**Background**

Factories with several buildings move parts across the yard in cart trains, each with a driver. System integrators want an outdoor driverless tow tractor that takes over these runs. Each integrator fits it to one customer's routes and adds its own radio, positioning and site equipment. We plan 40 a year.

The maker builds industrial trucks. It cuts, forms, machines, welds and paints metal, and has regular suppliers of castings, mouldings, plastics, drives and electronics.

**Goals**

- Pull 3,456 N at the drawbar. Take 3,000 kg of carts on the level, and 2,500 kg up and down a 5° ramp.
- Drive at 1.5 m/s without carts.
- Couple and release carts without a person. Stay coupled and hold the train on the ramp when power fails.
- Drive for four hours of an eight-hour shift with 3,000 kg on the level.
- Let one person exchange the battery without lifting it.
- Works cost: 28,000 euros at most.

**Constraints**

- No more than 2.0 m long, 1.15 m wide, 1.45 m high and 700 kg.
- Turn round, without carts, inside a circle of 3.2 m.
- Keep every wheel loaded when uneven paving lifts one front wheel by 40 mm.
- The carts have drawbar eyes to DIN 74054: 40 mm bore, 100 mm across, 30 mm thick, with the underside 290 mm above the road.
- The site's chargers are 48 V.
- Rain, dust and hosing: IP55.
- Detection of people to ISO 3691-4.
- A level place of at least 500 x 500 mm on top for the integrator's equipment.

---

**1. What the pull does to the wheels**

I plan for 580 kg and a rolling resistance of 2 %.
- Ramp: (2,500 + 580) x 9.81 x (sin 5° + 0.02) = 3,238 N at the road.
- Level: 3,456 N plus the tractor's own 580 x 9.81 x 0.02 = 114 N gives 3,570 N. This case sizes the drives.

The eye's middle is 305 mm above the road. On a 700 mm wheelbase the pull moves 3,456 x 305 / 700 = 1,506 N from the front wheels to the rear. About 1,100 N stays in front, an estimate to be checked on scales. The rear carries the other 4,590 N.

**2. Four driven wheels, with the stronger pair behind**

Two driven rear wheels and castors would be cheaper, but they need a grip of 3,570 / 4,590 = 0.78. So all four 300 mm wheels drive.
- Rear: 6 N m x 40 x 0.94 = 225 N m each, from 1,500 W motors. The reducers are rated 260 N m.
- Front: 2.4 N m x 28 x 0.94 = 63 N m each, from 750 W motors. The reducers are rated 150 N m.
- Together: 2 x (225 + 63) / 0.15 = 3,840 N, up to 0.9 m/s.

The rear pair's 3,000 N needs a grip of 0.65. At that grip the front adds 0.65 x 1,100 = 715 N, so 3,715 N reaches the road. Field weakening takes the rear motors to 4,280 rpm, or 1.68 m/s.

Each wheel shaft runs in its own two 6208 bearings, so the reducer carries no vehicle weight. The tyre's middle is only 7 mm outside the outer bearing's middle.

**3. Turning inside 3.2 m**

An ordinary front axle steered 40° turns at 700 / tan 40° = 834 mm. The bumper's corner then sweeps a circle of 3.7 m. A front bogie that swivels 90° each way turns the tractor about the middle of its rear axle, and the corner sweeps 2.8 m.

A steering motor would add a reducer and a driver to the cost. The front wheels steer the bogie by their difference in speed instead: 2 x 421 N x 0.312 m = 263 N m. Tyre scrub takes about 0.7 x 2,845 N x 0.02 m = 40 N m, even with half the weight in front.

The 42CrMo4 kingpin is 50 mm thick, bored 38, in two 32010 taper rollers. Half the weight at a grip of 0.8 gives 2,280 N at the road, 338 mm below the lower bearing. That is 770 N m on 8,180 mm³, or 94 MPa. An 8 mm doubler under the 6 mm deck leads the moment into two cross tubes.

The bogie's fifteen cables hang in a loop and pass down the bore. They only twist a quarter turn each way, so slip rings would be wasted.

**4. Keeping four wheels on the paving**

The bogie rocks 6.5° each way on a fore-and-aft 20 mm pin. Across the 624 mm front track that is 71 mm. With the bogie turned 90°, a wheel lifted 40 mm also tips the tractor, and takes 40 / 624 + 20 / 700 = 0.093 rad, or 5.3°. A weld error of 1 mm at the stop, 70 mm from the pin, takes another 0.8°. A stop at 5° would allow only 38 mm there. Under half the tractor's weight the two graphite-bronze bushes carry 2,845 / (2 x 20 x 15) = 4.7 MPa. They need no grease in the dirt.

**5. A coupling that stays shut without power**

A 25 mm pin rises 82 mm through the eye into an upper jaw. With the eye on the lower jaw, the pin bends with 3,456 x 21 x 57 / 78 = 53 N m, or 35 MPa.

A solenoid that lifts the pin would drop it when power fails. A self-locking worm gearmotor with a slotted lever keeps it up. Its 12 N m gives 114 N at both ends of the stroke. The pin weighs under 5 N, so the rest is for dirt and friction.

**6. Lead as ballast**

Four 12 V, 150 Ah lead blocks weigh 180 kg. Lithium at about 70 kg would cost more, and with 470 kg in all the pull would need a mean grip of 0.77 instead of 0.63. Cost and grip both choose lead.

Driving with 3,000 kg takes about 702 N x 0.9 m/s / 0.75 = 840 W for 4 h, and the electronics about 250 W for 8 h: 5.4 of 7.2 kWh.

The pack rolls out through the right door on ten track rollers. A plunger stops it after 280 mm, while its middle is still supported. Pulling the plunger lets it onto a trolley. The trolley must lock to the frame, and only then free the plunger, or the pack could push it away and fall. The catch on the frame and its link to the plunger are still to be worked out.

**7. Holding and descending**

The train pushes with 3,080 x 9.81 x sin 5° = 2,633 N. The rear spring brakes hold 2 x 4 x 40 / 0.15 = 2,133 N. The front ones could hold 2,240 N, but nose up the bogie grips only about 1,000 N, so 3,130 N remains. In rain the train slides below a mean grip of 2,633 / 5,690 = 0.46; if a wet ramp gives less, ballast over the bogie, up to 700 kg in all, lowers the need to 2,736 / 6,867 = 0.40. Over the rear axle it would hardly help, as the brakes there are near their limit.

Going down, about 1.5 kW returns to a possibly full battery. A 2 kW resistor ahead of the bulkhead burns it in the open wheel bay.

**8. Dry electrics over a wet floor**

The battery and electronics stand on a deck 400 mm up, under a lift-off cabinet of 2 mm sheet. A flat gasket under the walls would need a true deck after welding. I weld a 42 mm kerb to the deck instead. The walls slide over a hollow seal on it and squeeze it sideways from 12 to 8 mm, so height errors do not open it.

The roof has a level area of 565 x 648 mm between its bends. Two windows in the front wall reach every unit on the control plate.

**9. Eyes and bumper**

Two lidars on arms outside the cabinet see past its corners. The safety scanner sits on the nose, with its plane about half a metre up, because the foam bumper fills the space from 155 to 257 mm. This is the design's main compromise. The scanner must come down to a plane under 200 mm, with the bumper split or raised to clear it, and a second one must guard the rear when the tractor backs up to a cart. Still to be worked out are a place where the low scanner sees past bumper, floor sensors and fenders, and fields at the rear that let a cart come up to the coupler but stop for a person.

**Making 40 a year**

- Frame, bogie, cabinet and fenders: laser-cut and folded steel with a few sawn sections, welded, then powder-coated. Castings or pressings would need patterns or dies for 40 sets.
- Bores for the rocking pin, its bushes and the coupler pin: reamed or bored in line after welding.
- Shafts, kingpin and hubs: turned. Bearing seats on the shafts are ground.
- Sensor arm: aluminium, so that the magnetic guide sensor sees only the road.
- Coupler cover: nylon powder printing, without a mould.
- Bought: motors, reducers, brakes, wheels, bearings, batteries, sensors, drivers and safety controller.

**Assembly and service**

1. Weld, tap and coat the frame. Fit the front fenders, resistor and rear drives.
2. Build the bogie, pin it in its yoke and bolt the swivel to the deck.
3. Add the rear fenders, splash plate, coupler and bumper.
4. Lay the rear cables flat on the deck, under the tray. They go down behind the bulkhead, clear of the steered tyres. Fit the battery and control plate.
5. Lower the dressed cabinet over its seal, then fit the nose and lid.
6. For service, the splash plate drops to open the rear drives' bay.

**Check against the brief**

- Pull of 3,456 N: 3,715 N at the road against 3,570 N needed, on dry concrete. The margin is thin and wet grip is lower. To be tested.
- 2,500 kg on 5°: 3,238 N needed going up. Torque is met, with 3,840 N at the wheels. Grip is to be tested: the climb needs a mean of 3,238 / 5,690 = 0.57, more than holding does. If wet paving gives less than that, or than the 0.63 for the full pull, tyres or ballast must change before release. Going down, the 2 kW resistor can take the 1.5 kW; braking is to be tested.
- 3,000 kg on the level: met, about 700 N of rolling resistance against 3,715 N at the road.
- Speed: met, 1.68 m/s.
- Automatic coupling with the given eye: not shown yet. The eye's underside and the lower jaw's top are both 290 mm up, so an eye that hangs a little low butts on the jaw's edge. The jaw needs a sloped lip, then a test with real carts. The coupling stays closed without power.
- Holding on the ramp: 3,130 N against 2,633 N, on an estimated bogie grip. To be tested, wet as well as dry.
- Four hours of driving: to be tested.
- Battery exchange: missed until the trolley's lock is worked out. Then to be tried by one person, with a trolley 460 mm high.
- Size: met, 1,750 x 1,036 x 1,297 mm.
- Mass: planned at 580 kg; to be checked on scales.
- Turning circle: met, 2.8 m.
- Lifted front wheel: met, 71 mm straight ahead and 40 x 6.5 / 5.3 = 49 mm with the bogie turned 90°. With 1 mm of weld error at the stop, 43 mm of that remains.
- 48 V: met, with four 12 V blocks in series and a 48 V charging socket.
- IP55: to be tested.
- ISO 3691-4: missed. The scan plane should be under 200 mm, and no safety scanner faces the rear. The lidars watch for low objects but are not safety-rated.
- Roof space: met, 565 x 648 mm.
- Cost: not costed. Lead batteries, steering without a motor and parts without moulds or patterns serve it. The second scanner adds to it. The sum of suppliers' prices and shop hours must be worked out before release.

**No yard run until it sees low and behind**

The model that follows still lacks the scanner changes, the trolley's lock and the jaw's lip. All three hold up release, as do the wet ramp test and the costing.

design.py (build123d, millimetres) builds the pieces and their assembly, and ends with product, the parts list, where each made piece names the folder of its shop programs. Its other words: bodies: what moves as one, the first standing still; joins: how the copies of a body hold; joints: a tree, each at 0 in the pose drawn; stops: copies that meet at the end of a range; loops: pins that close a linkage; couples: gears, screws, belts and cables; rolls: how it runs on the floor; cables: drawn only; order: each copy with the way it comes from, and how far; show: about six seconds of the product at work; along: threaded on before the wire is fixed; yearly: how many are made in a year; spec: the ratings, loads, sizes and flows of such a product; drives: what moves each axis. Part 1 of 6:

FILE: design.py
"""Outdoor driverless tow tractor: four driven wheels, a swivelling front bogie, two lidars and an electric pin coupler.

x right, y forward, z up; y = 0 is the outer face of the rear plate.
"""
from collections import defaultdict, namedtuple
from functools import cache
from math import asin, atan2, cos, degrees, hypot, radians, sin, tan

from build123d import *


def both(*spots):
    """Each spot and its twin across the centre line."""
    return [(s * u, *rest) for u, *rest in spots for s in (-1, 1)]


def mirrored(*half):
    """A symmetric outline from its right half."""
    return [*half, *[(-u, *rest) for u, *rest in reversed(half) if u]]


def circle_of(count, diameter, start=0):
    turns = [radians(start + 360 * k / count) for k in range(count)]
    return [(diameter / 2 * cos(a), diameter / 2 * sin(a)) for a in turns]


def corners(u, v):
    return both((u, -v), (u, v))


def about(centre, spots):
    return [(centre[0] + u, centre[1] + v) for u, v in spots]


# ---------------------------------------------------------------- sizes
SIDES = (-1, 1)
CLEAR = {3: 3.4, 4: 4.5, 5: 5.5, 6: 6.6, 8: 9, 10: 11, 12: 13.5}  # ISO 273, medium
PITCH = {3: 0.5, 4: 0.7, 5: 0.8, 6: 1, 8: 1.25, 10: 1.5, 12: 1.75}
CLINCH_HOLE = {4: 5.4, 5: 6.4, 6: 8.7}
BUTTON_HOLE = 22.3  # IEC 60947-5-1
HUB_GRIP, KING_GRIP = 0.007, 0.03  # on the radius of a bearing's seat: m5 on the wheel shafts, R7 in the swivel's housing
SKIN, FENDER_T = 2, 3  # cabinet, doors and nose; fenders
EDGE_BREAK = 0.3  # on the free cut edges that a hand meets; the cabinet's edges are weld seams, and are dressed with their beads
SQUEEZED = 0.8  # what a rubber gasket keeps of its thickness
FOAM_T, FOAM_GAP = 4, 2.7  # the foam seal between cabinet and nose, free and fitted; the walls end as far above the deck, so that rain drains

# Running gear
WHEEL_D, TYRE_W, RIM_D = 300, 80, 204
AXLE_Z = WHEEL_D / 2
REAR_AXLE, WHEELBASE = 215, 700
FRONT_AXLE = REAR_AXLE + WHEELBASE
KINGPIN = (0, FRONT_AXLE)
STEER, ROCK = 90, 6.5  # degrees each way

# Frame
HALF, SILL, DECK, FRAME_END = 372, 100, 400, 1330
PLATE, DECK_T, BULKHEAD_T = 10, 6, 6
UNDER_DECK, WALL_FOOT = DECK - DECK_T, DECK + FOAM_GAP
INNER = HALF - PLATE
BULKHEAD_Y, SIDE_RAIL_Z = 420, 344
BAY_WINDOW = (250, 350, 250, 305, 15)  # airs the rear drives, behind each fender
TUBE_WALL, TUBE_R = 3, 4
TUBE, TUBE_OFFSET = 40, 100  # cross tubes each side of the kingpin
DOUBLER_W, DOUBLER_T = 170, 8  # under the deck, from tube to tube
UNDER_DOUBLER = UNDER_DECK - DOUBLER_T
SPARE_HOLES = both((288, 367), (338, 367), (288, 316), (338, 316), (110, 328), (110, 195), (79, 261))
STRAP_SLOTS = both((312, 384))
TAB_BOLTS = both((246, 381))
UPPER_BOLTS, LOWER_BOLTS = both((79, 381), (79, 291)), both((79, 230), (79, 190))
EYE_X, EYE_BOLTS = 313, both((25, 134), (25, 196))
FRONT_EYES = both((335, 1140))
REAR_FENDER_SCREWS, FRONT_FENDER_SCREWS = [(y, 327) for y in (220, 400, 570)], [(y, 374) for y in (680, 915)]
ACCESS_D = 14  # a driver reaches the rear fenders' screws through holes in their skirts, shut by white plugs
SPACER_H, SPLASH_Z, SPLASH_FEET = 30, 66, (100, 380)
CORNER_SCREWS, SIDE_HOLE = [(1290, 318), (1290, 366)], (71, 352)
CARRIER_BOLTS = both((100, 292), (300, 292))
FRONT_LAMPS, LAMP_SCREWS = [(-250, 354), (0, 354), (250, 354)], both((45, 0))
SENSOR_SCREWS, FRONT_LEADS = both((100, 155)), both((180, 215))
LOOM_HOLE, POWER_HOLE, LEAD_HOLE = 46, 25, 16
PAD_LEAD, CORNER_LEAD = (385, 296), (1238, 342)
FRONT_ENTRY, REAR_ENTRY, REAR_ENTRY_SLOT = (0, 1180), (217, 370), (100, 24)  # the rear looms go down behind the bulkhead, away from the steered tyres
RIBBON_Z, RIBBON_GAP, CLAMP_Y, RIBBON_WAY = DECK + 32, 1.2, 560, (92, 88, 6)  # they lie flat on the deck's dry side, and pass an arch in the tray's rail and guide
VENT, VENT_WINDOW, VENT_SCREWS = (120, 50, 10), (84, 37), both((52, 0))
DECK_VENTS, WALL_VENTS = both((180, 68)), both((75, 911), (205, 911))  # the air leaves behind the cells, where the deck also drains, and at the cabinet's highest place
FAN, FAN_BORE, FAN_SCREWS, FANS = (84, 84, 34), 74, corners(35.7, 35.7), both((95, 1090))  # under the nose, they draw outside air from ahead of all drives
CLIP_BORE, CLIP_H = 28, 36
GYRO, GYRO_SCREWS = (0, 65), both((32, 0))
UPSTAND_T, UPSTAND_H, UPSTAND_GAP = 4, 42, 8  # a kerb welded to the deck, so far inside the walls of cabinet and nose
SILL_BAR, SILL_Z, SILL_SCREWS = (90, 690, 22), DECK + 13, (110, 390, 670)  # fills that gap under the seal, and takes the side walls' screws
SILL_LEAD, SILL_LEAD_ANGLE = 2.5, 30  # the side walls spring out over this bevel as the cabinet is lowered

# Brake resistor: ahead of the shut bulkhead, in the draught under the floor
RESISTOR, RESISTOR_Z, RESISTOR_SCREWS = (550, 107, 50), 172, corners(255, 35)
SHIELD_HALF, SHIELD_Z, SHIELD_GAP, SHIELD_ROOF = 290, (108, 245), 24, (62, 45)
SHIELD_Y, SHIELD_SCREWS, RESISTOR_LEAD = BULKHEAD_Y + BULKHEAD_T + SHIELD_GAP + SKIN, both((307, 128), (307, 225)), (340, RESISTOR_Z)

# Wheel drive: z runs outward from the face of the plate that carries it
# The pull lifts weight off the bogie, so the rear pair is the stronger: at their rated torque the four pull 3840 N, up to 0.9 m/s
Drive = namedtuple("Drive", "prefix ratio torque rpm overload flange case_d motor_face motor_d rotor_d pilot screw screw_circle flange_d flange_t brake_face core")
FRONT_DRIVE = Drive(prefix="", ratio=28, torque=2.4, rpm=3000, overload=3, flange=-22, case_d=96, motor_face=-100, motor_d=84, rotor_d=46,
                    pilot=70, screw=6, screw_circle=100, flange_d=127, flange_t=8, brake_face=-195, core=6.5)
REAR_DRIVE = Drive(prefix="Rear ", ratio=40, torque=6, rpm=4280, overload=2, flange=-28, case_d=120, motor_face=-130, motor_d=104, rotor_d=60,
                   pilot=95, screw=8, screw_circle=130, flange_d=160, flange_t=12, brake_face=-300, core=8)  # core: a sheathed phase lead, of 4 and of 10 mm2
GEAR_EFFICIENCY = 0.94
HUB_FLANGE_D, HUB_FLANGE_T, HUB_PILOT, HUB_BARREL, HUB_END = 138, 15, 92, 94, 66
HUB_BOLTS = circle_of(4, 118, 45)
WHEEL_BEARING, BEARING_Z, HUB_FLOAT = (40, 80, 18), (4, 36), 0.2  # 6208 in H7: the outer one locates, the inner one floats
CIRCLIP_Z, CIRCLIP_T, CIRCLIP_GROOVE = BEARING_Z[1] + WHEEL_BEARING[2], 2.5, (83.5, 2.65)  # DIN 472 80
SEAL_D, SEAL_Z, SEAL_W = 50, 58, 8  # lip seal 50 x 80 x 8
SHAFT_END, STUB_D, FLANGE_Z, WHEEL_FACE, WHEEL_PILOT = -56, 35, 68, 80, 50
FLANGE_D, SPACER_D, SHAFT_THREAD = 100, 48, (-7, 3, 7)  # M40 x 1.5: start, end, end of its relief
KEY, KEY_Z, KEY_DEPTH, MOTOR_KEY = (10, 8, 45), -31.5, 5, (6, 6, 20)  # DIN 6885 A
WHEEL_BOLTS, WHEEL_DISC, TYRE_Z = circle_of(8, 80, 22.5), 6, 12
SUN_SCREW, ENCODER_FACE, DRIVE_END = 24.5, -30, -44  # the first from the motor's face, the others from the brake's
BRAKE_CIRCLE = 68
BRAKE_SCREWS, ENCODER_SCREWS = circle_of(3, BRAKE_CIRCLE, 30), both((22, 0))

# Bogie, yoke and kingpin, about the middle of the front axle
BOGIE_HALF, BEAM_Y, BEAM_TOP, CHEEK_TOP = 260, 72, 273.8, 225
BUSH_D, BUSH_COLLAR, BUSH_FLANGE, ROCK_PIN, PIN_HEAD = 30, 40, 5, 20, 28  # self-lubricating flanged bush 20 x 30 x 15
BUSH_GRIP, ROCK_PLAY, SHIM_T, ROCK_FLOAT = 0.06, 0.12, 0.5, 0.2  # a pressed bush closes by most of its grip; the shims set the end float
LUG_Y, LUG_T = BEAM_Y + PLATE + BUSH_FLANGE + SHIM_T + ROCK_FLOAT, 15
YOKE_HALF, YOKE_T, TAIL_HALF, TAIL_END = 70, 15, 15, 235
YOKE_Z = round(AXLE_Z + (BEAM_TOP - AXLE_Z) / cos(radians(ROCK)) + YOKE_HALF * tan(radians(ROCK)), 1)  # the plate is the rocking stop
KING_Z = YOKE_Z + YOKE_T
KING_D, KING_BORE, KING_FLANGE_D, KING_FLANGE_T, KING_STUB, KING_TOP = 50, 38, 120, 16, 45, 482
KING_BOLTS, HOUSING_BOLTS = circle_of(6, 96), circle_of(6, 126)
KING_BEARING, KING_BEARING_Z = (50, 80, 20), (328, 410)  # 32010
KING_THREAD = [KING_BEARING_Z[1] + KING_BEARING[2] - KING_Z + z for z in (-3, 1, 14)]  # M50 x 1.5: relief, start, end
HOUSING_D, HOUSING_FLANGE, HOUSING_Z = 100, (150, 16), (318, 434)
KING_LAND, KING_SEAL_D, LINER_BORE = 60, 85, 35  # lip seal 60 x 85 x 8
KEEPER_T, KEEPER_SCREWS = 5, both((14, AXLE_Z + 26))
KEEPER_SLOT_W, KEEPER_FLAT = 6, 6  # the keeper stands in a milled slot, whose flat floor keeps the pin from turning
KEEPER_SLOT = 2 * (LUG_Y + LUG_T) + KEEPER_T / 2  # its middle, from the pin's head
STEER_BUFFER, STOP_T, STOP_Z = (50, 25), 8, KING_Z - YOKE_T / 2
STOP_Y, BUFFER_R, GUSSET_X = FRONT_AXLE + TAIL_HALF + STEER_BUFFER[1], 200, 210
LIMIT, LIMIT_GAP, TAB_Z = (150, FRONT_AXLE - 10), 1.5, KING_Z + 6  # the tail comes under each limit switch ten degrees before its buffer
BRIDGE_Z, BRIDGE_SCREWS, SWIVEL_SCREWS = 452, both((100, 0)), circle_of(3, 68, 90)
ARM_T, ARM_HALF, ARM_END, ARM_HEEL = 5, 80, 335, (96, 112)
ARM_PIVOT, ARM_LIFT, ARM_HORN = (25, 156), 15, 44  # the rollers lift the arm over a ramp's foot or a step, by up to 49
ARM_BUSH, ARM_PLAY, ARM_LUG_T, SHOULDER_L = (10, 12, 10), 0.2, 8, 12
ARM_LUG_X = ARM_HALF - ARM_T - 1 - ARM_PLAY
GUIDE_SCREWS, GUIDE_LEAD = both((50, 75)), (62, 200)
ROLLER, ROLLER_D = (285, 65), 80

# Coupler
BASE_HALF, JAW_T, UPPER_JAW_Z, LOWER_JAW_Z = 92, 12, 356, 278
PIN_Y, PIN_D, PIN_STROKE, THROAT_Y = -150, 25, 82, -88  # for the drawbar eye DIN 74054: 40 bore, 100 across, 30 thick
PIN_BUSH_D, PIN_SLEEVE_D, PIN_FLANGE, PIN_FLAT = 32, 37, (56, 5), 19
PIN_BUSH_SCREWS, PIN_PLAY, JAW_BORE, STUD_HOLE = circle_of(2, 47, 90), 0.16, 25.1, 7.97
LEVER_AXIS, LEVER_X, LEVER_T, LEVER_W, STUD_D = (-65, 222), -28, 8, 20, 8
LEVER_ARM = LEVER_AXIS[0] - PIN_Y
LEVER_SWING = degrees(atan2(PIN_STROKE / 2, LEVER_ARM))
LEVER_SLOT, SLOT_W, GUIDE_W, LEVER_SEAT = (LEVER_ARM - 1, round(hypot(LEVER_ARM, PIN_STROKE / 2) + 1)), STUD_D + 0.3, STUD_D + 0.2, (13, 8)
STUD_Z, PIN_HEEL = LEVER_AXIS[1] - PIN_STROKE / 2, 10
MOTOR_PLATE_X, MOTOR_PLATE_T, SWITCH_R = -36, 6, 70
SWITCH_TURN = radians(LEVER_SWING) + asin((LEVER_W / 2 - 1) / SWITCH_R)  # the lever's edge reaches each switch in the stroke's last 2 mm
WORM_SCREWS = about(LEVER_AXIS, [(24, 0), (-4, 24), (-4, -24)])
PIN_SWITCHES = about(LEVER_AXIS, [(-SWITCH_R * cos(SWITCH_TURN), s * SWITCH_R * sin(SWITCH_TURN)) for s in SIDES])
TRAY_Z, TRAY_T, TRAY_END = 130, 4, -182
SKID_T, SKID_END, SKID_POSTS = 6, -205, both((37, -160), (58, -40))
SKID_Z = TRAY_Z - SPACER_H - SKID_T
COVER_POSTS, COUPLER_LEADS = [(-58, -110), (50, -110)], (-58, 152)
SLEEVE_D, WASHER_T = 8, 1.6
SHELF_Z, EYE_Y, BRACKET_T = 218, -55, 8

# Batteries and their tray
BATTERY, BATTERY_Y, BATTERY_PITCH = (170, 485, 240), 372, 179  # the blocks are +-2; air passes between them
BATTERY_X = [(k - 1.5) * BATTERY_PITCH for k in range(4)]
PAN_T, PAN_H, RIB_H, RIB_SHORT = 3, 64, 20, 16  # the ribs end 7 short of the plunger's pin
LINER, CUSHION_T, CUSHION_GAP, CUSHION_Z, PARTING_T = (70, 36, 6), 12, 8, 44, 18  # rubber under the straps; foam at the blocks' ends and between them takes up their scatter
PAN_X, PAN_Y, PAN_Z = BATTERY_X[-1] + BATTERY[0] / 2 + PAN_T, BATTERY[1] / 2 + CUSHION_GAP + PAN_T, DECK + 60
BATTERY_TOP = PAN_Z + PAN_T + BATTERY[2]
TRAY_ROLLER, ROLLERS_X = (32, 14), [154 * k for k in range(-2, 3)]
LIFT_LUG, LIFT_Y, LIFT_HOLE = (50, 4), 140, (22, BATTERY_TOP + 20)  # four lugs on the tray's ends take a sling's hooks, above the blocks
ROLLER_Z, RAIL_HALF, GUIDE_T, TRAY_PLAY, FLARE_L, LIP = PAN_Z - TRAY_ROLLER[0] / 2, 322, 5, 4, 22, 8
GUIDE_Y = {-1: BATTERY_Y - PAN_Y - TRAY_PLAY, 1: BATTERY_Y + PAN_Y}  # two bolts draw the tray to the front guide; a spanner reaches them through the doors
LOCK_X, LOCK_Z, PLUNGER_Z, DRAW_OUT = 312, 48, 18, 280  # a plunger stops the pack while its middle is still over the rollers
STRAP, STRAP_Y, STRAP_PADS, ROD_L = (-100, 177, 40, 6), 80, both((55, 0)), 260  # each strap rocks on its rod, and so presses two blocks of unlike height
STRAP_Z, HANDLE_X = BATTERY_TOP + LINER[2] - 1, 167
PACK_PLUG, PACK_PLUG_X, PACK_PLUG_SCREWS = (70, 108, 33), 118, both((14, 0))

# Control plate
# Every unit, screw and plug faces one of the front wall's two windows
PANEL_Y, PANEL_T, PANEL_HALF, PANEL_Z = 677, 6, 292, (446, 812)
PANEL_FACE, BUFFER_H, ROWS = PANEL_Y + PANEL_T, 15, (502, 618, 766)
POST_H, POST_HEEL, MOUNTS, EAR_T = 400, 264, both((279, ROWS[0]), (279, 775)), 4
POST_HOLES = [(x - POST_HEEL, s * (z - DECK - POST_H / 2)) for x, z in MOUNTS if x > 0 for s in SIDES]
BOARD, BOARD_AT, BOARD_HOLES, STANDOFF_H = (170, 110, 1.6), (-193, ROWS[1]), corners(79, 49) + [(0, -49), (0, 49)], 16
SOCKET_WAYS = {"Supply socket": 2, "Board socket": 4, "Serial socket": 6, "Safety socket": 8, "Coupler socket": 10, "Lamp socket": 12, "Header socket": 14, "Sensor socket": 16}
SOCKET_ROWS = {  # the controller's sockets, from right to left; each kind has its own size, and those of one size are pinned alike
    40: {"supply": "Supply", "computer": "Board", "safety": "Safety", "header": "Header", "gyro": "Board", "data link": "Serial", "touch panel": "Serial"},
    -40: {"lamps": "Lamp", "sensors": "Sensor", "tag reader": "Serial", "guide sensor": "Board", "drivers": "Board", "coupler": "Coupler"},
}
SOCKET_H, SOCKET_GAP = 18, 6
MAIN_STUD, MAIN_STUDS = 24, both((24, 0))  # the bus block's two covered studs, for lugs of 50 mm2


def socket_width(piece):
    return 1.5 * SOCKET_WAYS[piece] + 3.6


def socket_row(v):
    """{name: (piece, spot)}, evenly spaced about the board's middle."""
    pieces = {name: f"{kind} socket" for name, kind in SOCKET_ROWS[v].items()}
    room = [socket_width(piece) + SOCKET_GAP for piece in pieces.values()]
    return {name: (piece, (sum(room[:k]) + (room[k] - sum(room)) / 2, v)) for k, (name, piece) in enumerate(pieces.items())}


SOCKETS = {name: entry for v in SOCKET_ROWS for name, entry in socket_row(v).items()}
UNITS = {  # width, height, depth, and where each copy stands
    "Motor driver": (100, 100, 46, both((64, ROWS[0]))),
    "Rear motor driver": (130, 100, 46, both((206, ROWS[0]))),
    "Safety controller": (90, 100, 46, [(-48, ROWS[1])]),
    "Bus block": (110, 80, 30, [(67, ROWS[1])]),
    "Contactor": (60, 80, 46, [(167, ROWS[1]), (242, ROWS[1])]),
    "Navigation computer": (150, 86, 46, [(-184, ROWS[2])]),
    "Ethernet switch": (84, 86, 36, [(-40, ROWS[2])]),
    "Converter 24 V": (100, 80, 40, [(67, ROWS[2])]),
    "Converter 12 V": (70, 80, 36, [(167, ROWS[2])]),
    "Brake chopper": (44, 80, 46, [(239, ROWS[2])]),
}

# Cabinet
CAB, CAB_REAR, CORNER = 366, 10, 50
EAVE, ROOF, ROOF_HALF, ROOF_REAR = 798, 850, 284, 70
HEADER_Y, CAB_FRONT, SHOULDER, HEADER, HEADER_HALF = 720, 850, 863, 940, 290
HEADER_MID = (HEADER_Y + CAB_FRONT) / 2
DOOR_Z, DOOR_Y, DOOR_HALF, DOOR_RIM, DOOR_OUT, DOOR_GAP = 605, (85, 698), 160, 172, 30, 7
OPENING_Y, OPENING_HALF, SEAL_T = (105, 675), 150, 10
SEAL_OUTSIDE = (DOOR_Y[0] - 5, DOOR_Y[1] + 5, -DOOR_RIM - 5, DOOR_RIM + 5, 6)
SEAL_INSIDE = (OPENING_Y[0] - 3, OPENING_Y[1] + 3, -OPENING_HALF - 3, OPENING_HALF + 3, 10)
HINGE_Y, HINGE_OUT, HINGES, LATCH_Y, DOOR_SWING = 711, 28, (-120, 120), 135, 130
HINGE_GASKET, HINGE_WALL, HINGE_DOOR, LATCH_SCREWS = 1, (-17, 17), (-13, 13), [(LATCH_Y, -24), (LATCH_Y, 24)]
BLANK, BLANK_WINDOW, BLANK_SCREWS = (-256, 580), (64, 28, 4), corners(44, 17)
PLUG, SOCKET, SOCKET_SCREWS = (31, 695), (8, 527), corners(28, 36)
LINK, LINK_SCREWS, LINK_GLAND = (247, 586), both((42, 0)), (238, 684)
ARCH_GLANDS, ARCH_SCREW = [(-256, 914), (-226, 922)], (-280, 910)
TOWER, TOWER_SCREWS, HEIGHT = (0, HEADER_MID), circle_of(3, 84, -90), 1297
ROOF_STOP, FLASHER_SCREWS = (-252, 770), both((26, 0))
BIG_BOX, BIG_SCREWS = (35, 490), corners(100, 70)
SMALL_BOX, SMALL_SCREWS = (-5, 135), both((45, 0))
ROUTER, ROUTER_SCREWS = (228, 262), [(0, -60), (0, 60)]
RADIO, RADIO_SCREWS = (-171, 682), both((25, 0))
STAND, STAND_T, STAND_SCREWS, STAND_TILT, TERMINAL_SCREWS = (-146, 560), 3, both((24, 45)), 45, both((22, 62))
ISOLATOR, ISOLATOR_SCREWS, ISOLATOR_DEPTH = (333, 500), corners(21, 21), 46
RELEASE, RELEASE_ARM = (-ISOLATOR[0], 530), 120  # the lever that frees all four brakes; it has the isolator's cut-out
COVER_Z, COVER_SIZE, COVER_WINDOW, COVER_SCREWS = 800, (640, 172), (576, 114, 15), both((102, -74), (306, -74), (102, 74), (306, 74))
COVER_RIM, COVER_GAP, COVER_FOAM, COVER_STANDOFF = 11, 10, (15, 12), 7.1  # standoffs hold the cover 10 off the wall, which squeezes its foam of 15 by a third
NOSE_WINDOW, STIFFENER, STIFFENER_Z = (286, 686, 15), (554, 18, 3), 700  # strips on edge keep the walls flat under their seals
FOOT, FOOT_T, FOOT_HOLE = 30, 3, 19
CAB_FOOT, CAB_FEET, NOSE_FEET = (50, 4, 40), 348, (900, 975)  # leg, wall and hole of the cabinet's two feet
OVER_UPSTAND = DECK + UPSTAND_H + 6
SPLASH_SCREWS = both(*[(INNER - FOOT_HOLE, y) for y in SPLASH_FEET])

# Lidar arms
LIDAR, LIDAR_Z, LIDAR_D, LIDAR_H = (448, 765), 945, 103, 72
POST_W, POST_L, POST_LEAN = 50, 70, 18
POST_Z, KNEE_Z, POST_SCREWS, POST_LEAD_Z = 404, 822, (450, 610, 770), 690
CAP_T, LIDAR_PLATE_T, BAR_T = 4, 8, 8
CAP_Z = LIDAR_Z - LIDAR_PLATE_T - CAP_T
CAP_SCREWS, LIDAR_DOWELS = [(32, -30), (32, 30), (-20, -46), (-20, 46)], [(0, -44.5), (0, 44.5)]

# Fenders
FENDER, FLARE, HEM, FENDER_FALL, FLANGE_DROP, REAR_FLANGE_DROP = 474, 518, 112, 0.5, 358, 315
FENDER_REAR, FENDER_SPLIT, FENDER_FRONT = 10, 620, 1128
CAP_KNEE, CAP_SLOPE, CAP_R, FLARE_R = 258, 42, 150, 60
FLARE_PLAN = [(FENDER, FENDER_SPLIT + 1), (FENDER, 650), (FLARE, 735), (FLARE, 900), (FENDER, 1010)]
RIBS_Y = (606, 628)
PAD, PAD_SCREWS = (490, 217), corners(70, 65)

# Nose and bumper
NOSE_PLAN, NOSE_TOP, NOSE_FALL = [(300, CAB_FRONT), (300, 1050), (90, 1250)], 706, 20
NOSE_END = NOSE_PLAN[-1][1]
FOOT_SCREWS = both((CAB_FEET, CAB_FRONT + CAB_FOOT[2]), *[(NOSE_PLAN[0][0] + FOOT_HOLE, y) for y in NOSE_FEET])
LID_PLAN, LID_RIM, LID_SCREWS = [(302, 3.2), (302, 240), (100, 462)], 40, (60, 170)
LID_SEAL_T, LID_GAP = 6, 4
TOUCH_PANEL, PANEL_SCREWS, LID_STOP, KEY_SWITCH = (75, 280), corners(54, 40), (0, 380), (-70, 350)
LID_BUTTONS, LID_HANDLES, HANDLE_SCREWS = [(-50, 290), (-90, 290), (-130, 290)], both((225, 185)), both((26, 0))
LID_PLUGS, LID_PLUG_D = both((250, 228)), 16
SCANNER_Y, SCANNER_Z, HOOD_T = 1295, 480, 3
SCANNER_SCREWS, STAY_SCREWS, SCANNER_LEAD = both((22, 448), (22, 484)), both((68, 466)), (0, 466)
LENGTH, BUMPER_Y, BUMPER_Z, BUMPER_HALF, BUMPER_T, CARRIER_T = 1545, 1430, (155, 259), 466, 5, 4
BUMPER_SCREWS = both((448, 246), (422, 246), (396, 246), (422, 175), (120, 175))
TAG_READER, MARKER, UNDER_SCREWS, UNDER_Z = (-70, 1378), (80, 1378), both((25, 0)), 120


# ---------------------------------------------------------------- planes and features
def top(z):
    """Spots are (x, y); it looks up."""
    return Plane.XY.offset(z)


def rear(y):
    """Spots are (x, z); it looks to the rear."""
    return Plane((0, y, 0), (1, 0, 0), (0, -1, 0))


def side(x):
    """Spots are (y, z); it looks to the right."""
    return Plane((x, 0, 0), (0, 1, 0), (1, 0, 0))


def outline(*points):
    """A sketch through (u, v) corners; a third number rounds that corner."""
    if sum(p[0] * q[1] - q[0] * p[1] for p, q in zip(points, points[1:] + points[:1])) < 0:
        points = points[::-1]
    with BuildSketch() as sketch:
        Polygon(*[p[:2] for p in points], align=None)
        for radius in {p[2] for p in points if len(p) > 2}:
            near = [Vector(*p[:2]) for p in points if p[2:] == (radius,)]
            fillet([v for v in sketch.vertices() if any((Vector(v) - p).length < 1e-4 for p in near)], radius)
    return sketch.sketch


def rectangle(u0, u1, v0, v1, radius=0):
    return outline(*[(u, v, radius) if radius else (u, v) for u, v in ((u0, v0), (u1, v0), (u1, v1), (u0, v1))])


def centred(width, height, radius=0):
    return rectangle(-width / 2, width / 2, -height / 2, height / 2, radius)


def slots(spots, length, width, turn=0):
    with BuildSketch() as sketch:
        with Locations(*spots):
            SlotOverall(length, width, rotation=turn)
    return sketch.sketch


def discs(spots, diameter):
    with BuildSketch() as sketch:
        with Locations(*spots):
            Circle(diameter / 2)
    return sketch.sketch


def hexagon(across):
    return outline(*circle_of(6, across / cos(radians(30))))


def pad(sketch, z0, z1, on=Plane.XY, mode=Mode.ADD):
    """Extrudes a sketch from z0 to z1 above a plane."""
    extrude(on.offset(z0) * sketch, z1 - z0, dir=on.z_dir, mode=mode)


def pocket(sketch, z0, z1, on=Plane.XY):
    pad(sketch, z0, z1, on, Mode.SUBTRACT)


def holes(spots, diameter, on=Plane.XY, reach=25):
    """Through holes, which reach so far to both sides of a plane."""
    with Locations(*[on.location * Pos(*spot) for spot in spots]):
        Hole(diameter / 2, reach)


def turned(*profile, on=Plane.XY, mode=Mode.ADD):
    """Revolves a half section of (radius, z) corners about a plane's normal."""
    revolve(on.location * (Plane.XZ * outline(*profile)), Axis(on.origin, on.z_dir), mode=mode)


def ring(bore, outside, z0, z1, edge=0.0):
    """The half section of a ring or disc, with its outer edges broken."""
    r, R = bore / 2, outside / 2
    rim = [(R - edge, z0), (R, z0 + edge), (R, z1 - edge), (R - edge, z1)] if edge else [(R, z0), (R, z1)]
    return [(r, z0), *rim, (r, z1)]


def break_edges(edges, size):
    """Chamfers cut edges; a size of 0 leaves the blank as the laser cuts it."""
    if size:
        chamfer(edges, size)


def rounded_box(x0, x1, y0, y1, z0, z1, radius):
    with BuildPart() as box:
        pad(rectangle(x0, x1, y0, y1), z0, z1)
        fillet(box.edges(), radius)
    return box.part


def edges_of(face):
    return list(zip(face, face[1:] + face[:1]))


def hemmed(wall, size):
    """An upright wall or bend that runs fore and aft, with both edges of its lower cut face broken."""
    if not size:
        return wall
    below = wall.faces().filter_by(lambda face: face.normal_at().Z < -0.05)
    return wall.chamfer(size, None, below.edges().filter_by(lambda edge: abs((edge % 0.5).X) < 0.7))


def folded(faces, thick, radius, outward, beside=(), hem=0):
    """The sheet-metal feature: walls from the sharp (x, y, z) corners of their outer faces; a fourth number rounds a corner.

    The first wall looks `outward`. Each later one is joined to the first wall before it that shares an edge with it, by a bend of
    that inner radius (one for all, or one for each). At other shared edges, also with the walls `beside`, it stops short for a weld.
    `hem` breaks the lower edges of a skirt.
    """
    key = lambda p: tuple(round(c, 3) for c in p[:3])
    point = lambda p: Vector(*p[:3])
    normal = lambda face: sum((point(p).cross(point(q)) for p, q in edges_of(face)), Vector()).normalized()
    keys = lambda face: [(key(p), key(q)) for p, q in edges_of(face)]
    radii = radius if isinstance(radius, (list, tuple)) else [radius] * len(faces)
    faces = [list(face) for face in faces]
    if normal(faces[0]).dot(Vector(outward)) < 0:
        faces[0].reverse()
    back, bends = defaultdict(float), []
    for child in range(1, len(faces)):
        parent, edge = next((k, e) for k in range(child) for e in keys(faces[k]) if {e, e[::-1]} & set(keys(faces[child])))
        if edge in keys(faces[child]):
            faces[child].reverse()
        n, m, along = normal(faces[parent]), normal(faces[child]), (Vector(edge[1]) - Vector(edge[0])).normalized()
        way = 1 if n.cross(m).dot(along) > 0 else -1
        angle, reach = n.get_angle(m), radii[child - 1] + thick * (way > 0)
        i, j = keys(faces[parent]).index(edge), keys(faces[child]).index(edge[::-1])
        back[parent, i] = back[child, j] = reach * tan(radians(angle / 2))
        bends.append((parent, i, child, j, way, angle, reach))
    bent, walls = set(back), []
    for k, face in enumerate(faces):
        n = normal(face)
        inward = [n.cross(point(q) - point(p)).normalized() for p, q in edges_of(face)]
        for i, edge in enumerate(keys(face)):
            for other in [*faces[:k], *faces[k + 1:], *beside]:
                if (k, i) not in bent and {edge, edge[::-1]} & set(keys(list(other))):
                    across = n.cross(inward[i]).cross(normal(list(other)))
                    across *= across.dot(sum((point(p) - Vector(edge[0]) for p in other), Vector()))
                    angle = 180 - across.get_angle(inward[i])
                    back[k, i] = thick * tan(radians(angle / 2)) + (0.15 if other in faces else 0)
        trimmed = []
        for i, p in enumerate(face):
            u, v, a, b = inward[i - 1], inward[i], back[k, (i - 1) % len(face)], back[k, i]
            c = u.dot(v)
            trimmed.append(point(p) + (u * (a - c * b) + v * (b - c * a)) / (1 - c * c))
        plane = Plane(trimmed[0], (trimmed[1] - trimmed[0]).normalized(), n)
        flat = [plane.to_local_coords(p) for p in trimmed]
        wall = plane.offset(-thick) * outline(*[(q.X, q.Y, *p[3:]) for p, q in zip(face, flat)])
        add(hemmed(extrude(wall, thick, dir=n, mode=Mode.PRIVATE), hem))
        walls.append((n, trimmed))
    for parent, i, child, j, way, angle, reach in bends:
        (n, P), (m, C) = walls[parent], walls[child]
        start, along = P[i], (P[(i + 1) % len(P)] - P[i]).normalized()
        ends = [(P[i], C[(j + 1) % len(C)]), (P[(i + 1) % len(P)], C[j])]
        low, high = [[(p - start).dot(along) for p in end] for end in ends]
        relief = [bool({(parent, (i + s) % len(P)), (child, (j - s) % len(C))} & bent) for s in (-1, 1)]
        rolled = reach > 10 * thick and angle < 30  # the edge runs on through a wide, shallow bend
        a, b = (min(low) - 1, max(high) + 1) if rolled else (max(low) + relief[0], min(high) - relief[1])
        section = Face(Wire.make_polygon([start + along * a, start + along * b, start + along * b - n * thick, start + along * a - n * thick]))
        bend = Solid.revolve(section, angle, Axis(start - n * reach * way, along * way))
        for s, (p, q) in zip((1, -1), ends if rolled else ()):
            cut = (q - p).cross(n + m)
            bend = bend.split(Plane(p, z_dir=cut if cut.dot(along) * s > 0 else -cut))
        add(hemmed(bend, hem))


def strip(path, v0, v1, axis):
    """The outer faces of a folded strip: its section runs through `path`, from v0 to v1 along "x", "y" or "z"."""
    lift = lambda p, v: (*p[:"xyz".index(axis)], v, *p["xyz".index(axis):])
    return [[lift(p, v0), lift(q, v0), lift(q, v1), lift(p, v1)] for p, q in zip(path, path[1:])]


def box_tube(width, height):
    with BuildSketch() as section:
        RectangleRounded(width, height, TUBE_R)
        RectangleRounded(width - 2 * TUBE_WALL, height - 2 * TUBE_WALL, TUBE_R - TUBE_WALL, mode=Mode.SUBTRACT)
    return section.sketch


def angle_section(leg, wall):
    return outline((0, 0), (leg, 0), (leg, wall), (wall, wall), (wall, leg), (0, leg))


# ---------------------------------------------------------------- frame: a weldment of laser-cut plates and sawn tubes
def vent_openings(spots):
    for spot in spots:
        pocket(Pos(*spot) * centred(*VENT_WINDOW, 5), 0, DECK_T)
        holes(about(spot, VENT_SCREWS), CLEAR[4])


@cache
def make_deck(edge=EDGE_BREAK):
    with BuildPart() as deck:
        pad(rectangle(-HALF, HALF, PLATE, FRAME_END), 0, DECK_T)
        break_edges(deck.edges().group_by(Axis.Z)[-1], edge)
        vent_openings(DECK_VENTS)
        holes(FANS, FAN_BORE)
        holes([p for fan in FANS for p in about(fan, FAN_SCREWS)], CLEAR[4])
        holes([KINGPIN], HOUSING_D + 0.4)
        holes(about(KINGPIN, HOUSING_BOLTS), CLEAR[10])
        holes(FRONT_EYES, CLEAR[12])
        holes([FRONT_ENTRY], LOOM_HOLE)
        pocket(slots(both(REAR_ENTRY), *REAR_ENTRY_SLOT), 0, DECK_T)
        holes(about(KINGPIN, BRIDGE_SCREWS) + FOOT_SCREWS, 6)
        holes(about(GYRO, GYRO_SCREWS), 4)
    return deck.part


@cache
def make_rear_plate(edge=EDGE_BREAK):
    with BuildPart() as plate:
        pad(outline(*mirrored((132, 172, 15), (132, 136, 3), (212, 136, 5), (212, SILL, 3), (HALF, SILL, 3), (HALF, DECK))), 0, PLATE)
        pocket(slots(STRAP_SLOTS, 84, 10), 0, PLATE)
        break_edges(plate.edges().filter_by(Plane.XY), edge)
        holes(SPARE_HOLES + TAB_BOLTS, 8)
        holes(UPPER_BOLTS + LOWER_BOLTS + [p for s in SIDES for p in about((s * EYE_X, 0), EYE_BOLTS)], 10)
    return plate.part


@cache
def make_side_plate(edge=EDGE_BREAK):
    end = FRAME_END - PLATE
    with BuildPart() as plate:
        pad(outline((PLATE, UNDER_DECK), (PLATE, SILL), (REAR_AXLE - 75, SILL, 20), (REAR_AXLE - 45, 78, 20), (REAR_AXLE + 45, 78, 20),
                    (REAR_AXLE + 75, SILL, 20), (560, SILL, 10), (560, 270, 80), (640, SIDE_RAIL_Z, 60), (1170, SIDE_RAIL_Z, 40),
                    (1215, 200, 40), (1270, 130, 10), (end, 130), (end, UNDER_DECK)), 0, PLATE)
        break_edges(plate.edges().filter_by(Plane.XY), edge)
        holes([(REAR_AXLE, AXLE_Z)], HUB_PILOT + 0.4)
        holes(about((REAR_AXLE, AXLE_Z), HUB_BOLTS), CLEAR[10])
        holes(FRONT_FENDER_SCREWS, CLEAR[6])
        pocket(rectangle(*BAY_WINDOW), 0, PLATE)
        holes([PAD_LEAD], POWER_HOLE)
        holes([CORNER_LEAD], LEAD_HOLE)
        holes(CORNER_SCREWS + REAR_FENDER_SCREWS, 6)
        holes([SIDE_HOLE], 10)
    return plate.part


@cache
def make_bulkhead():
    with BuildPart() as plate:
        pad(rectangle(-INNER, INNER, SILL, UNDER_DECK), 0, BULKHEAD_T)
        holes([RESISTOR_LEAD], POWER_HOLE)
        holes(SHIELD_SCREWS, 6)
    return plate.part


@cache
def make_heat_shield():
    """Carries the resistor clear of the bulkhead; its roof shades the deck, and leads the hot air forward into the open wheel bay."""
    foot, (low, high), (reach, rise) = SHIELD_Y - SHIELD_GAP, SHIELD_Z, SHIELD_ROOF
    with BuildPart() as shield:
        faces = strip(mirrored((SHIELD_HALF + 30, foot), (SHIELD_HALF, foot), (SHIELD_HALF, SHIELD_Y)), low, high, "z")
        roof = strip([(SHIELD_Y, high), (SHIELD_Y + reach, high + rise)], -SHIELD_HALF, SHIELD_HALF, "x")
        folded([*[faces[k] for k in (2, 1, 3, 0, 4)], *roof], SKIN, SKIN, (0, 1, 0))
        holes(about((0, RESISTOR_Z), RESISTOR_SCREWS), CLEAR[6], rear(SHIELD_Y), 5)
        holes(SHIELD_SCREWS, CLEAR[6], rear(foot), 5)
    return shield.part


def inside_walls(far):
    """The right half of the plan of cabinet and nose, so far inside their outer faces, from the rear to the front."""
    plan = [Vector(*p) for p in ((0, CAB_REAR), (CAB - CORNER, CAB_REAR), (CAB, CAB_REAR + CORNER), (CAB, CAB_FRONT), *NOSE_PLAN, (0, NOSE_END))]
    inward = [Vector(0, 0, 1).cross(q - p).normalized() for p, q in zip(plan, plan[1:])]
    moved = [p + (a + b) * far / (1 + a.dot(b)) for p, a, b in zip(plan[1:], inward, inward[1:])]
    return [(p.X, p.Y) for p in moved]


KERB = inside_walls(SKIN + UPSTAND_GAP)


@cache
def make_cabinet_upstand():
    """One half; turned over, it is the other."""
    with BuildPart() as upstand:
        faces = strip([(0, KERB[0][1]), *KERB[:3], (KERB[3][0] - UPSTAND_T, KERB[3][1])], -UPSTAND_H / 2, UPSTAND_H / 2, "z")
        folded([faces[k] for k in (2, 1, 0, 3)], UPSTAND_T, UPSTAND_T, (1, 0, 0))
    return upstand.part


@cache
def make_nose_upstand():
    with BuildPart() as upstand:
        faces = strip(mirrored(*KERB[3:]), 0, UPSTAND_H, "z")
        folded([faces[k] for k in (2, 1, 3, 0, 4)], UPSTAND_T, UPSTAND_T, (0, 1, 0))
    return upstand.part


@cache
def make_sill_bar(lead=SILL_LEAD):
    start, end, high = SILL_BAR
    with BuildPart() as bar:
        pad(rectangle(start, end, DECK, DECK + high), 0, UPSTAND_GAP)
        if lead:
            upper = bar.faces().sort_by(Axis.Y)[-1]
            chamfer(upper.edges().sort_by(Axis.Z)[-1], lead, lead / tan(radians(SILL_LEAD_ANGLE)), reference=upper)
        holes([(y, SILL_Z) for y in SILL_SCREWS], 6)
    return bar.part


@cache
def make_front_plate(edge=EDGE_BREAK):
    with BuildPart() as plate:
        pad(outline(*mirrored((HALF, 130, 3), (HALF, UNDER_DECK))), 0, PLATE)
        break_edges(plate.edges().filter_by(Plane.XY), edge)
        holes(FRONT_LAMPS + FRONT_LEADS, LEAD_HOLE)
        holes([p for lamp in FRONT_LAMPS for p in about(lamp, LAMP_SCREWS)], CLEAR[4])
        holes(CARRIER_BOLTS, 8)
        holes(SENSOR_SCREWS, 6)
    return plate.part


@cache
def make_cross_tube():
    with BuildPart() as tube:
        pad(box_tube(TUBE, TUBE), -INNER, INNER)
    return tube.part


@cache
def make_deck_doubler():  # seats the kingpin's housing, and leads its moment into the cross tubes
    with BuildPart() as doubler:
        pad(centred(DOUBLER_W, 2 * TUBE_OFFSET - TUBE), 0, DOUBLER_T)
        holes([(0, 0)], HOUSING_D + 1)
        holes(HOUSING_BOLTS, CLEAR[10])
    return doubler.part


@cache
def make_stop_plate():
    with BuildPart() as plate:
        pad(outline((134, UNDER_DECK), (134, STOP_Z + 8, 5), (180, STOP_Z - 28, 20), (236, STOP_Z - 28, 20), (236, UNDER_DECK)), 0, STOP_T)
        holes([(BUFFER_R, STOP_Z)], 10)
    return plate.part


@cache
def make_stop_gusset():  # braces the stop plate against the cross tube
    back, tube = STOP_Y + STOP_T, FRONT_AXLE + TUBE_OFFSET - TUBE / 2
    with BuildPart() as gusset:
        pad(outline((back, STOP_Z - 8), (back + 10, STOP_Z - 8), (tube, UNDER_DECK - TUBE), (tube, UNDER_DECK), (back, UNDER_DECK)), 0, PLATE)
    return gusset.part


@cache
def make_switch_tab():
    with BuildPart() as tab:
        pad(outline(*mirrored((12, -12, 5), (12, STOP_Y - LIMIT[1]))), 0, STOP_T)
        holes([(0, 0)], 8)  # M8 x 1
    return tab.part


def ribbon_arches(z0, z1, on=Plane.XY):
    for spot in both((REAR_ENTRY[0], DECK)):
        pocket(Pos(*spot) * centred(*RIBBON_WAY), z0, z1, on)


@cache
def make_battery_rail():
    with BuildPart() as rail:
        pad(rectangle(-RAIL_HALF, RAIL_HALF, DECK, PAN_Z - 3), 0, PLATE)
        ribbon_arches(0, PLATE)
        holes([(x, ROLLER_Z) for x in ROLLERS_X], 10)
    return rail.part


@cache
def make_tray_guide():
    """Its ends flare, to lead the tray in; y = 0 on its inner face."""
    knee, flare = RAIL_HALF + 4, radians(15)
    with BuildPart() as guide:
        left, middle, right = strip(mirrored((knee + FLARE_L * cos(flare), FLARE_L * sin(flare)), (knee, 0)), DECK, PAN_Z + PAN_H + 2 + LIP, "z")
        folded([middle, left, right], GUIDE_T, GUIDE_T, (0, -1, 0))
        ribbon_arches(-GUIDE_T, 0, rear(0))
        holes(both((LOCK_X, PAN_Z + LOCK_Z)), CLEAR[6], rear(0))
        holes([(LOCK_X, PAN_Z + PLUNGER_Z)], 12, rear(0))  # M12 x 1.5
    return guide.part


@cache
def make_guide_lip():  # holds the tray down
    with BuildPart() as lip:
        pad(centred(LIP, LIP), -RAIL_HALF, RAIL_HALF)
    return lip.part


@cache
def make_panel_post():  # drilled for either end up
    with BuildPart() as post:
        pad(angle_section(FOOT, FOOT_T), -POST_H / 2, POST_H / 2)
        holes(POST_HOLES, CLEAR[6], rear(0), FOOT_T)
    return post.part


@cache
def make_splash_plate():  # comes off from below, and opens the rear drives' bay
    lip, start = 25, 70
    path = [(start - lip, SPLASH_Z + lip), (start, SPLASH_Z), (BULKHEAD_Y - lip, SPLASH_Z), (BULKHEAD_Y, SPLASH_Z + lip)]
    with BuildPart() as plate:
        back, floor, front = strip(path, 2 - INNER, INNER - 2, "x")
        folded([floor, back, front], SKIN, SKIN, (0, 0, -1))
        holes(SPLASH_SCREWS, CLEAR[6], top(SPLASH_Z))
    return plate.part


# ---------------------------------------------------------------- wheel hub
@cache
def make_hub_housing():
    seat, inner, outer = WHEEL_BEARING[1] / 2, BEARING_Z[0] + WHEEL_BEARING[2] + HUB_FLOAT, BEARING_Z[1]
    pilot, flange, barrel, back = HUB_PILOT / 2, HUB_FLANGE_D / 2, HUB_BARREL / 2, 0.5 - PLATE
    with BuildPart() as housing:
        turned((seat + 1, back), (pilot - 1, back), (pilot, back + 1), (pilot, 0), (flange - 1, 0), (flange, 1), (flange, HUB_FLANGE_T - 1),
               (flange - 1, HUB_FLANGE_T), (barrel + 3, HUB_FLANGE_T), (barrel, HUB_FLANGE_T + 3), (barrel, HUB_END - 1), (barrel - 1, HUB_END),
               (seat + 1, HUB_END), (seat, HUB_END - 1), (seat, outer), (seat - 3, outer), (seat - 3, inner), (seat, inner), (seat, back + 1))
        turned(*ring(WHEEL_BEARING[1] - 1, CIRCLIP_GROOVE[0], CIRCLIP_Z, CIRCLIP_Z + CIRCLIP_GROOVE[1]), mode=Mode.SUBTRACT)
        holes(HUB_BOLTS, CLEAR[10])
    return housing.part


@cache
def make_wheel_shaft():
    seat, land, stub, pilot, shoulder = WHEEL_BEARING[0] / 2, SEAL_D / 2, STUB_D / 2, WHEEL_PILOT / 2, BEARING_Z[1] + WHEEL_BEARING[2]
    end, flange, (start, run, relief) = WHEEL_FACE + WHEEL_DISC, FLANGE_D / 2, SHAFT_THREAD
    with BuildPart() as shaft:
        turned((0, SHAFT_END), (stub - 1, SHAFT_END), (stub, SHAFT_END + 1), (stub, start), (seat - 1, start), (seat, start + 1),
               (seat, run), (seat - 1.2, run), (seat - 1.2, relief), (seat + HUB_GRIP, relief),  # M40 x 1.5 and its relief
               (seat + HUB_GRIP, shoulder), (land - 0.5, shoulder), (land, shoulder + 1), (land, FLANGE_Z), (flange - 1, FLANGE_Z), (flange, FLANGE_Z + 1),
               (flange, WHEEL_FACE - 1), (flange - 1, WHEEL_FACE), (pilot, WHEEL_FACE), (pilot, end - 1), (pilot - 1, end), (0, end))
        pocket(slots([(0, KEY_Z)], KEY[2], KEY[0], 90), -stub, KEY_DEPTH - stub, rear(0))
        holes(WHEEL_BOLTS, 8, top(WHEEL_FACE), WHEEL_FACE - FLANGE_Z)
    return shaft.part


@cache
def make_bearing_spacer():
    with BuildPart() as spacer:
        turned(*ring(WHEEL_BEARING[0] + 0.2, SPACER_D, 0, BEARING_Z[1] - BEARING_Z[0] - WHEEL_BEARING[2], 0.5))
    return spacer.part


# ---------------------------------------------------------------- bogie and swivel
@cache
def make_bogie_cheek():
    with BuildPart() as cheek:
        pad(rectangle(-BEAM_Y - PLATE, BEAM_Y + PLATE, 2 * AXLE_Z - CHEEK_TOP, CHEEK_TOP, 3), 0, PLATE)
        holes([(0, AXLE_Z)], HUB_PILOT + 0.4)
        holes(about((0, AXLE_Z), HUB_BOLTS), CLEAR[10])
    return cheek.part


@cache
def make_bogie_beam():
    end = BOGIE_HALF - PLATE
    with BuildPart() as beam:
        pad(outline(*mirrored((end, 90), (end, CHEEK_TOP - 8), (170, CHEEK_TOP - 8, 30), (YOKE_HALF + 22, BEAM_TOP, 10))), 0, PLATE)
        holes([(0, AXLE_Z)], BUSH_D)
        holes([GUIDE_LEAD], LEAD_HOLE)
    return beam.part

@cache
def make_rocking_bush():  # bought; its graphite plugs are not drawn
    r, seat = ROCK_PIN / 2, (BUSH_D + BUSH_GRIP) / 2
    with BuildPart() as bush:
        turned((r, -PLATE), (seat - 0.5, -PLATE), (seat, 0.5 - PLATE), (seat, 0), (BUSH_COLLAR / 2, 0), (BUSH_COLLAR / 2, BUSH_FLANGE), (r + 0.5, BUSH_FLANGE), (r, BUSH_FLANGE - 0.5))
    return bush.part


@cache
def make_rocking_pin():
    r, head, end = (ROCK_PIN - ROCK_PLAY) / 2, PIN_HEAD / 2, KEEPER_SLOT + 10
    with BuildPart() as pin:
        turned((0, -6), (head - 1, -6), (head, -5), (head, 0), (r, 0), (r, end - 1), (r - 1, end), (0, end))
        pocket(rectangle(-head, head, KEEPER_FLAT, head), KEEPER_SLOT - KEEPER_SLOT_W / 2, KEEPER_SLOT + KEEPER_SLOT_W / 2)
    return pin.part


@cache
def make_keeper_plate():
    with BuildPart() as keeper:
        pad(rectangle(-25, 25, AXLE_Z + KEEPER_FLAT, AXLE_Z + 37, 3), 0, KEEPER_T)
        holes(KEEPER_SCREWS, CLEAR[6])
    return keeper.part


@cache
def make_yoke_plate():
    y = LUG_Y + LUG_T + 8
    with BuildPart() as plate:
        pad(outline(*mirrored((TAIL_HALF, -TAIL_END, 3), (TAIL_HALF, -y, 10), (YOKE_HALF, -y, 6), (YOKE_HALF, y, 6))), 0, YOKE_T)
        holes([(0, 0)], KING_D + 0.4)
        holes(KING_BOLTS, CLEAR[10])
    return plate.part


@cache
def make_yoke_lug():
    with BuildPart() as lug:
        pad(outline(*mirrored((26, AXLE_Z - 28, 20), (YOKE_HALF - 10, YOKE_Z))), 0, LUG_T)
        holes([(0, AXLE_Z)], ROCK_PIN)
        holes(KEEPER_SCREWS, 6)
    return lug.part


@cache
def make_kingpin():
    """z = 0 on the yoke plate; both cones slip on, h6."""
    r, stub, bore, flange = KING_D / 2, KING_STUB / 2, KING_BORE / 2, KING_FLANGE_D / 2
    low, (relief, start, run), end = KING_BEARING_Z[0] - KING_Z, KING_THREAD, KING_TOP - KING_Z
    with BuildPart() as pin:
        turned((bore + 1, -10), (r - 1, -10), (r, -9), (r, 0), (flange - 1, 0), (flange, 1), (flange, KING_FLANGE_T - 1), (flange - 1, KING_FLANGE_T), (KING_LAND / 2, KING_FLANGE_T),
               (KING_LAND / 2, low - 1), (KING_LAND / 2 - 0.5, low), (r, low), (r, relief), (r - 1.2, relief), (r - 1.2, start), (r, start),
               (r, run - 1), (r - 1, run), (stub, run), (stub, end - 1), (stub - 1, end), (bore + 1, end), (bore, end - 1), (bore, -9))
        holes(KING_BOLTS, 10)
    return pin.part


@cache
def make_kingpin_housing():
    """z = 0 on the underside of the deck's doubler."""
    r, seat, flange, thick = HOUSING_D / 2, KING_BEARING[1] / 2 - KING_GRIP, HOUSING_FLANGE[0] / 2, HOUSING_FLANGE[1]
    (low, high), lip = [z - UNDER_DOUBLER for z in HOUSING_Z], KING_SEAL_D / 2
    lower, upper = KING_BEARING_Z[0] + KING_BEARING[2] - UNDER_DOUBLER, KING_BEARING_Z[1] - UNDER_DOUBLER
    with BuildPart() as housing:
        turned((lip + 0.5, low), (r - 1, low), (r, low + 1), (r, -thick), (flange - 1, -thick), (flange, 1 - thick), (flange, -1), (flange - 1, 0), (r, 0),
               (r, high - 1), (r - 1, high), (seat + 1, high), (seat, high - 1), (seat, upper), (seat - 3, upper), (seat - 3, lower), (seat, lower),
               (seat, low + SEAL_W + 0.5), (seat + 0.5, low + SEAL_W), (lip, low + SEAL_W), (lip, low + 0.5))  # the seal's seat and shoulder
        holes(HOUSING_BOLTS, 10)
    return housing.part


@cache
def make_encoder_bridge():
    high = BRIDGE_Z - DECK
    with BuildPart() as bridge:
        faces = strip(mirrored((112, SKIN), (78, SKIN), (78, high)), -42, 42, "y")
        folded([faces[k] for k in (2, 1, 3, 0, 4)], SKIN, SKIN, (0, 0, 1))
        holes([(0, 0)], KING_STUB + 6, top(high))
        holes(SWIVEL_SCREWS, CLEAR[4], top(high))
        holes(BRIDGE_SCREWS, CLEAR[6])
    return bridge.part


@cache
def make_sensor_arm(s=1):
    """One half; of aluminium, so that the guide sensor sees only the road. y = 0 on the bogie's front beam, which its heel rests on and its horn meets."""
    end, lift = ARM_END - BEAM_Y - PLATE, radians(ARM_LIFT)
    horn = (ARM_PIVOT[0] - (ARM_PIVOT[0] - ARM_HORN * sin(lift)) / cos(lift), ARM_PIVOT[1] + ARM_HORN)
    with BuildPart() as arm:
        leg = [(ARM_HALF, y, z) for y, z in ((end, 45), (end, 110), horn, (0, ARM_HEEL[1]), (0, ARM_HEEL[0]), (end - 90, 45))]
        folded([leg, *strip([(0, end), (ARM_HALF, end)], 45, 110, "z")], ARM_T, 7, (1, 0, 0))
        holes([ARM_PIVOT], ARM_BUSH[1], side(ARM_HALF))
        holes(GUIDE_SCREWS, CLEAR[5], rear(end))
        holes([(0, GUIDE_SCREWS[0][1])], LEAD_HOLE, rear(end))
        holes([(ROLLER[0] - BEAM_Y - PLATE, ROLLER[1])], CLEAR[8], side(ARM_HALF))
        if s < 0:
            mirror(about=Plane.YZ, mode=Mode.REPLACE)
    return arm.part


@cache
def make_arm_lug():
    y, z = ARM_PIVOT
    with BuildPart() as lug:
        pad(outline((0, z - 22), (y + 14, z - 14, 12), (y + 14, z + 14, 12), (0, z + 22)), 0, ARM_LUG_T)
        holes([ARM_PIVOT], 8)
    return lug.part


# ---------------------------------------------------------------- coupler
@cache
def make_upper_base():
    with BuildPart() as base:
        pad(rectangle(-BASE_HALF, BASE_HALF, LOWER_JAW_Z - 4, 395, 4), 0, PLATE)
        holes(UPPER_BOLTS, CLEAR[10])
    return base.part


@cache
def make_upper_jaw():
    with BuildPart() as jaw:
        pad(outline(*mirrored((29, PIN_Y - 30, 10), (55, -PLATE))), 0, JAW_T)
        holes([(0, PIN_Y)], JAW_BORE)  # bored in line with the lower jaw, so that both bear the pin
    return jaw.part


@cache
def make_jaw_rib():
    with BuildPart() as rib:
        pad(outline(*mirrored((46, -32, 4), (50, -PLATE))), 0, JAW_T)
    return rib.part


@cache
def make_lower_jaw():
    with BuildPart() as jaw:
        pad(rectangle(-33, 33, PIN_Y, -PLATE), 0, JAW_T)
        pad(discs([(0, PIN_Y)], 74), 0, JAW_T)
        holes([(0, PIN_Y)], PIN_BUSH_D)
        holes(about((0, PIN_Y), PIN_BUSH_SCREWS), 4)
    return jaw.part


@cache
def make_throat():
    """Stands between the jaws and stops the drawbar's eye over the pin."""
    with BuildPart() as throat:
        pad(rectangle(-26, 26, LOWER_JAW_Z + JAW_T, UPPER_JAW_Z), 0, PLATE)
    return throat.part


@cache
def make_jaw_web():
    with BuildPart() as web:
        pad(rectangle(THROAT_Y, -PLATE, LOWER_JAW_Z + JAW_T, UPPER_JAW_Z), 0, PLATE)
    return web.part
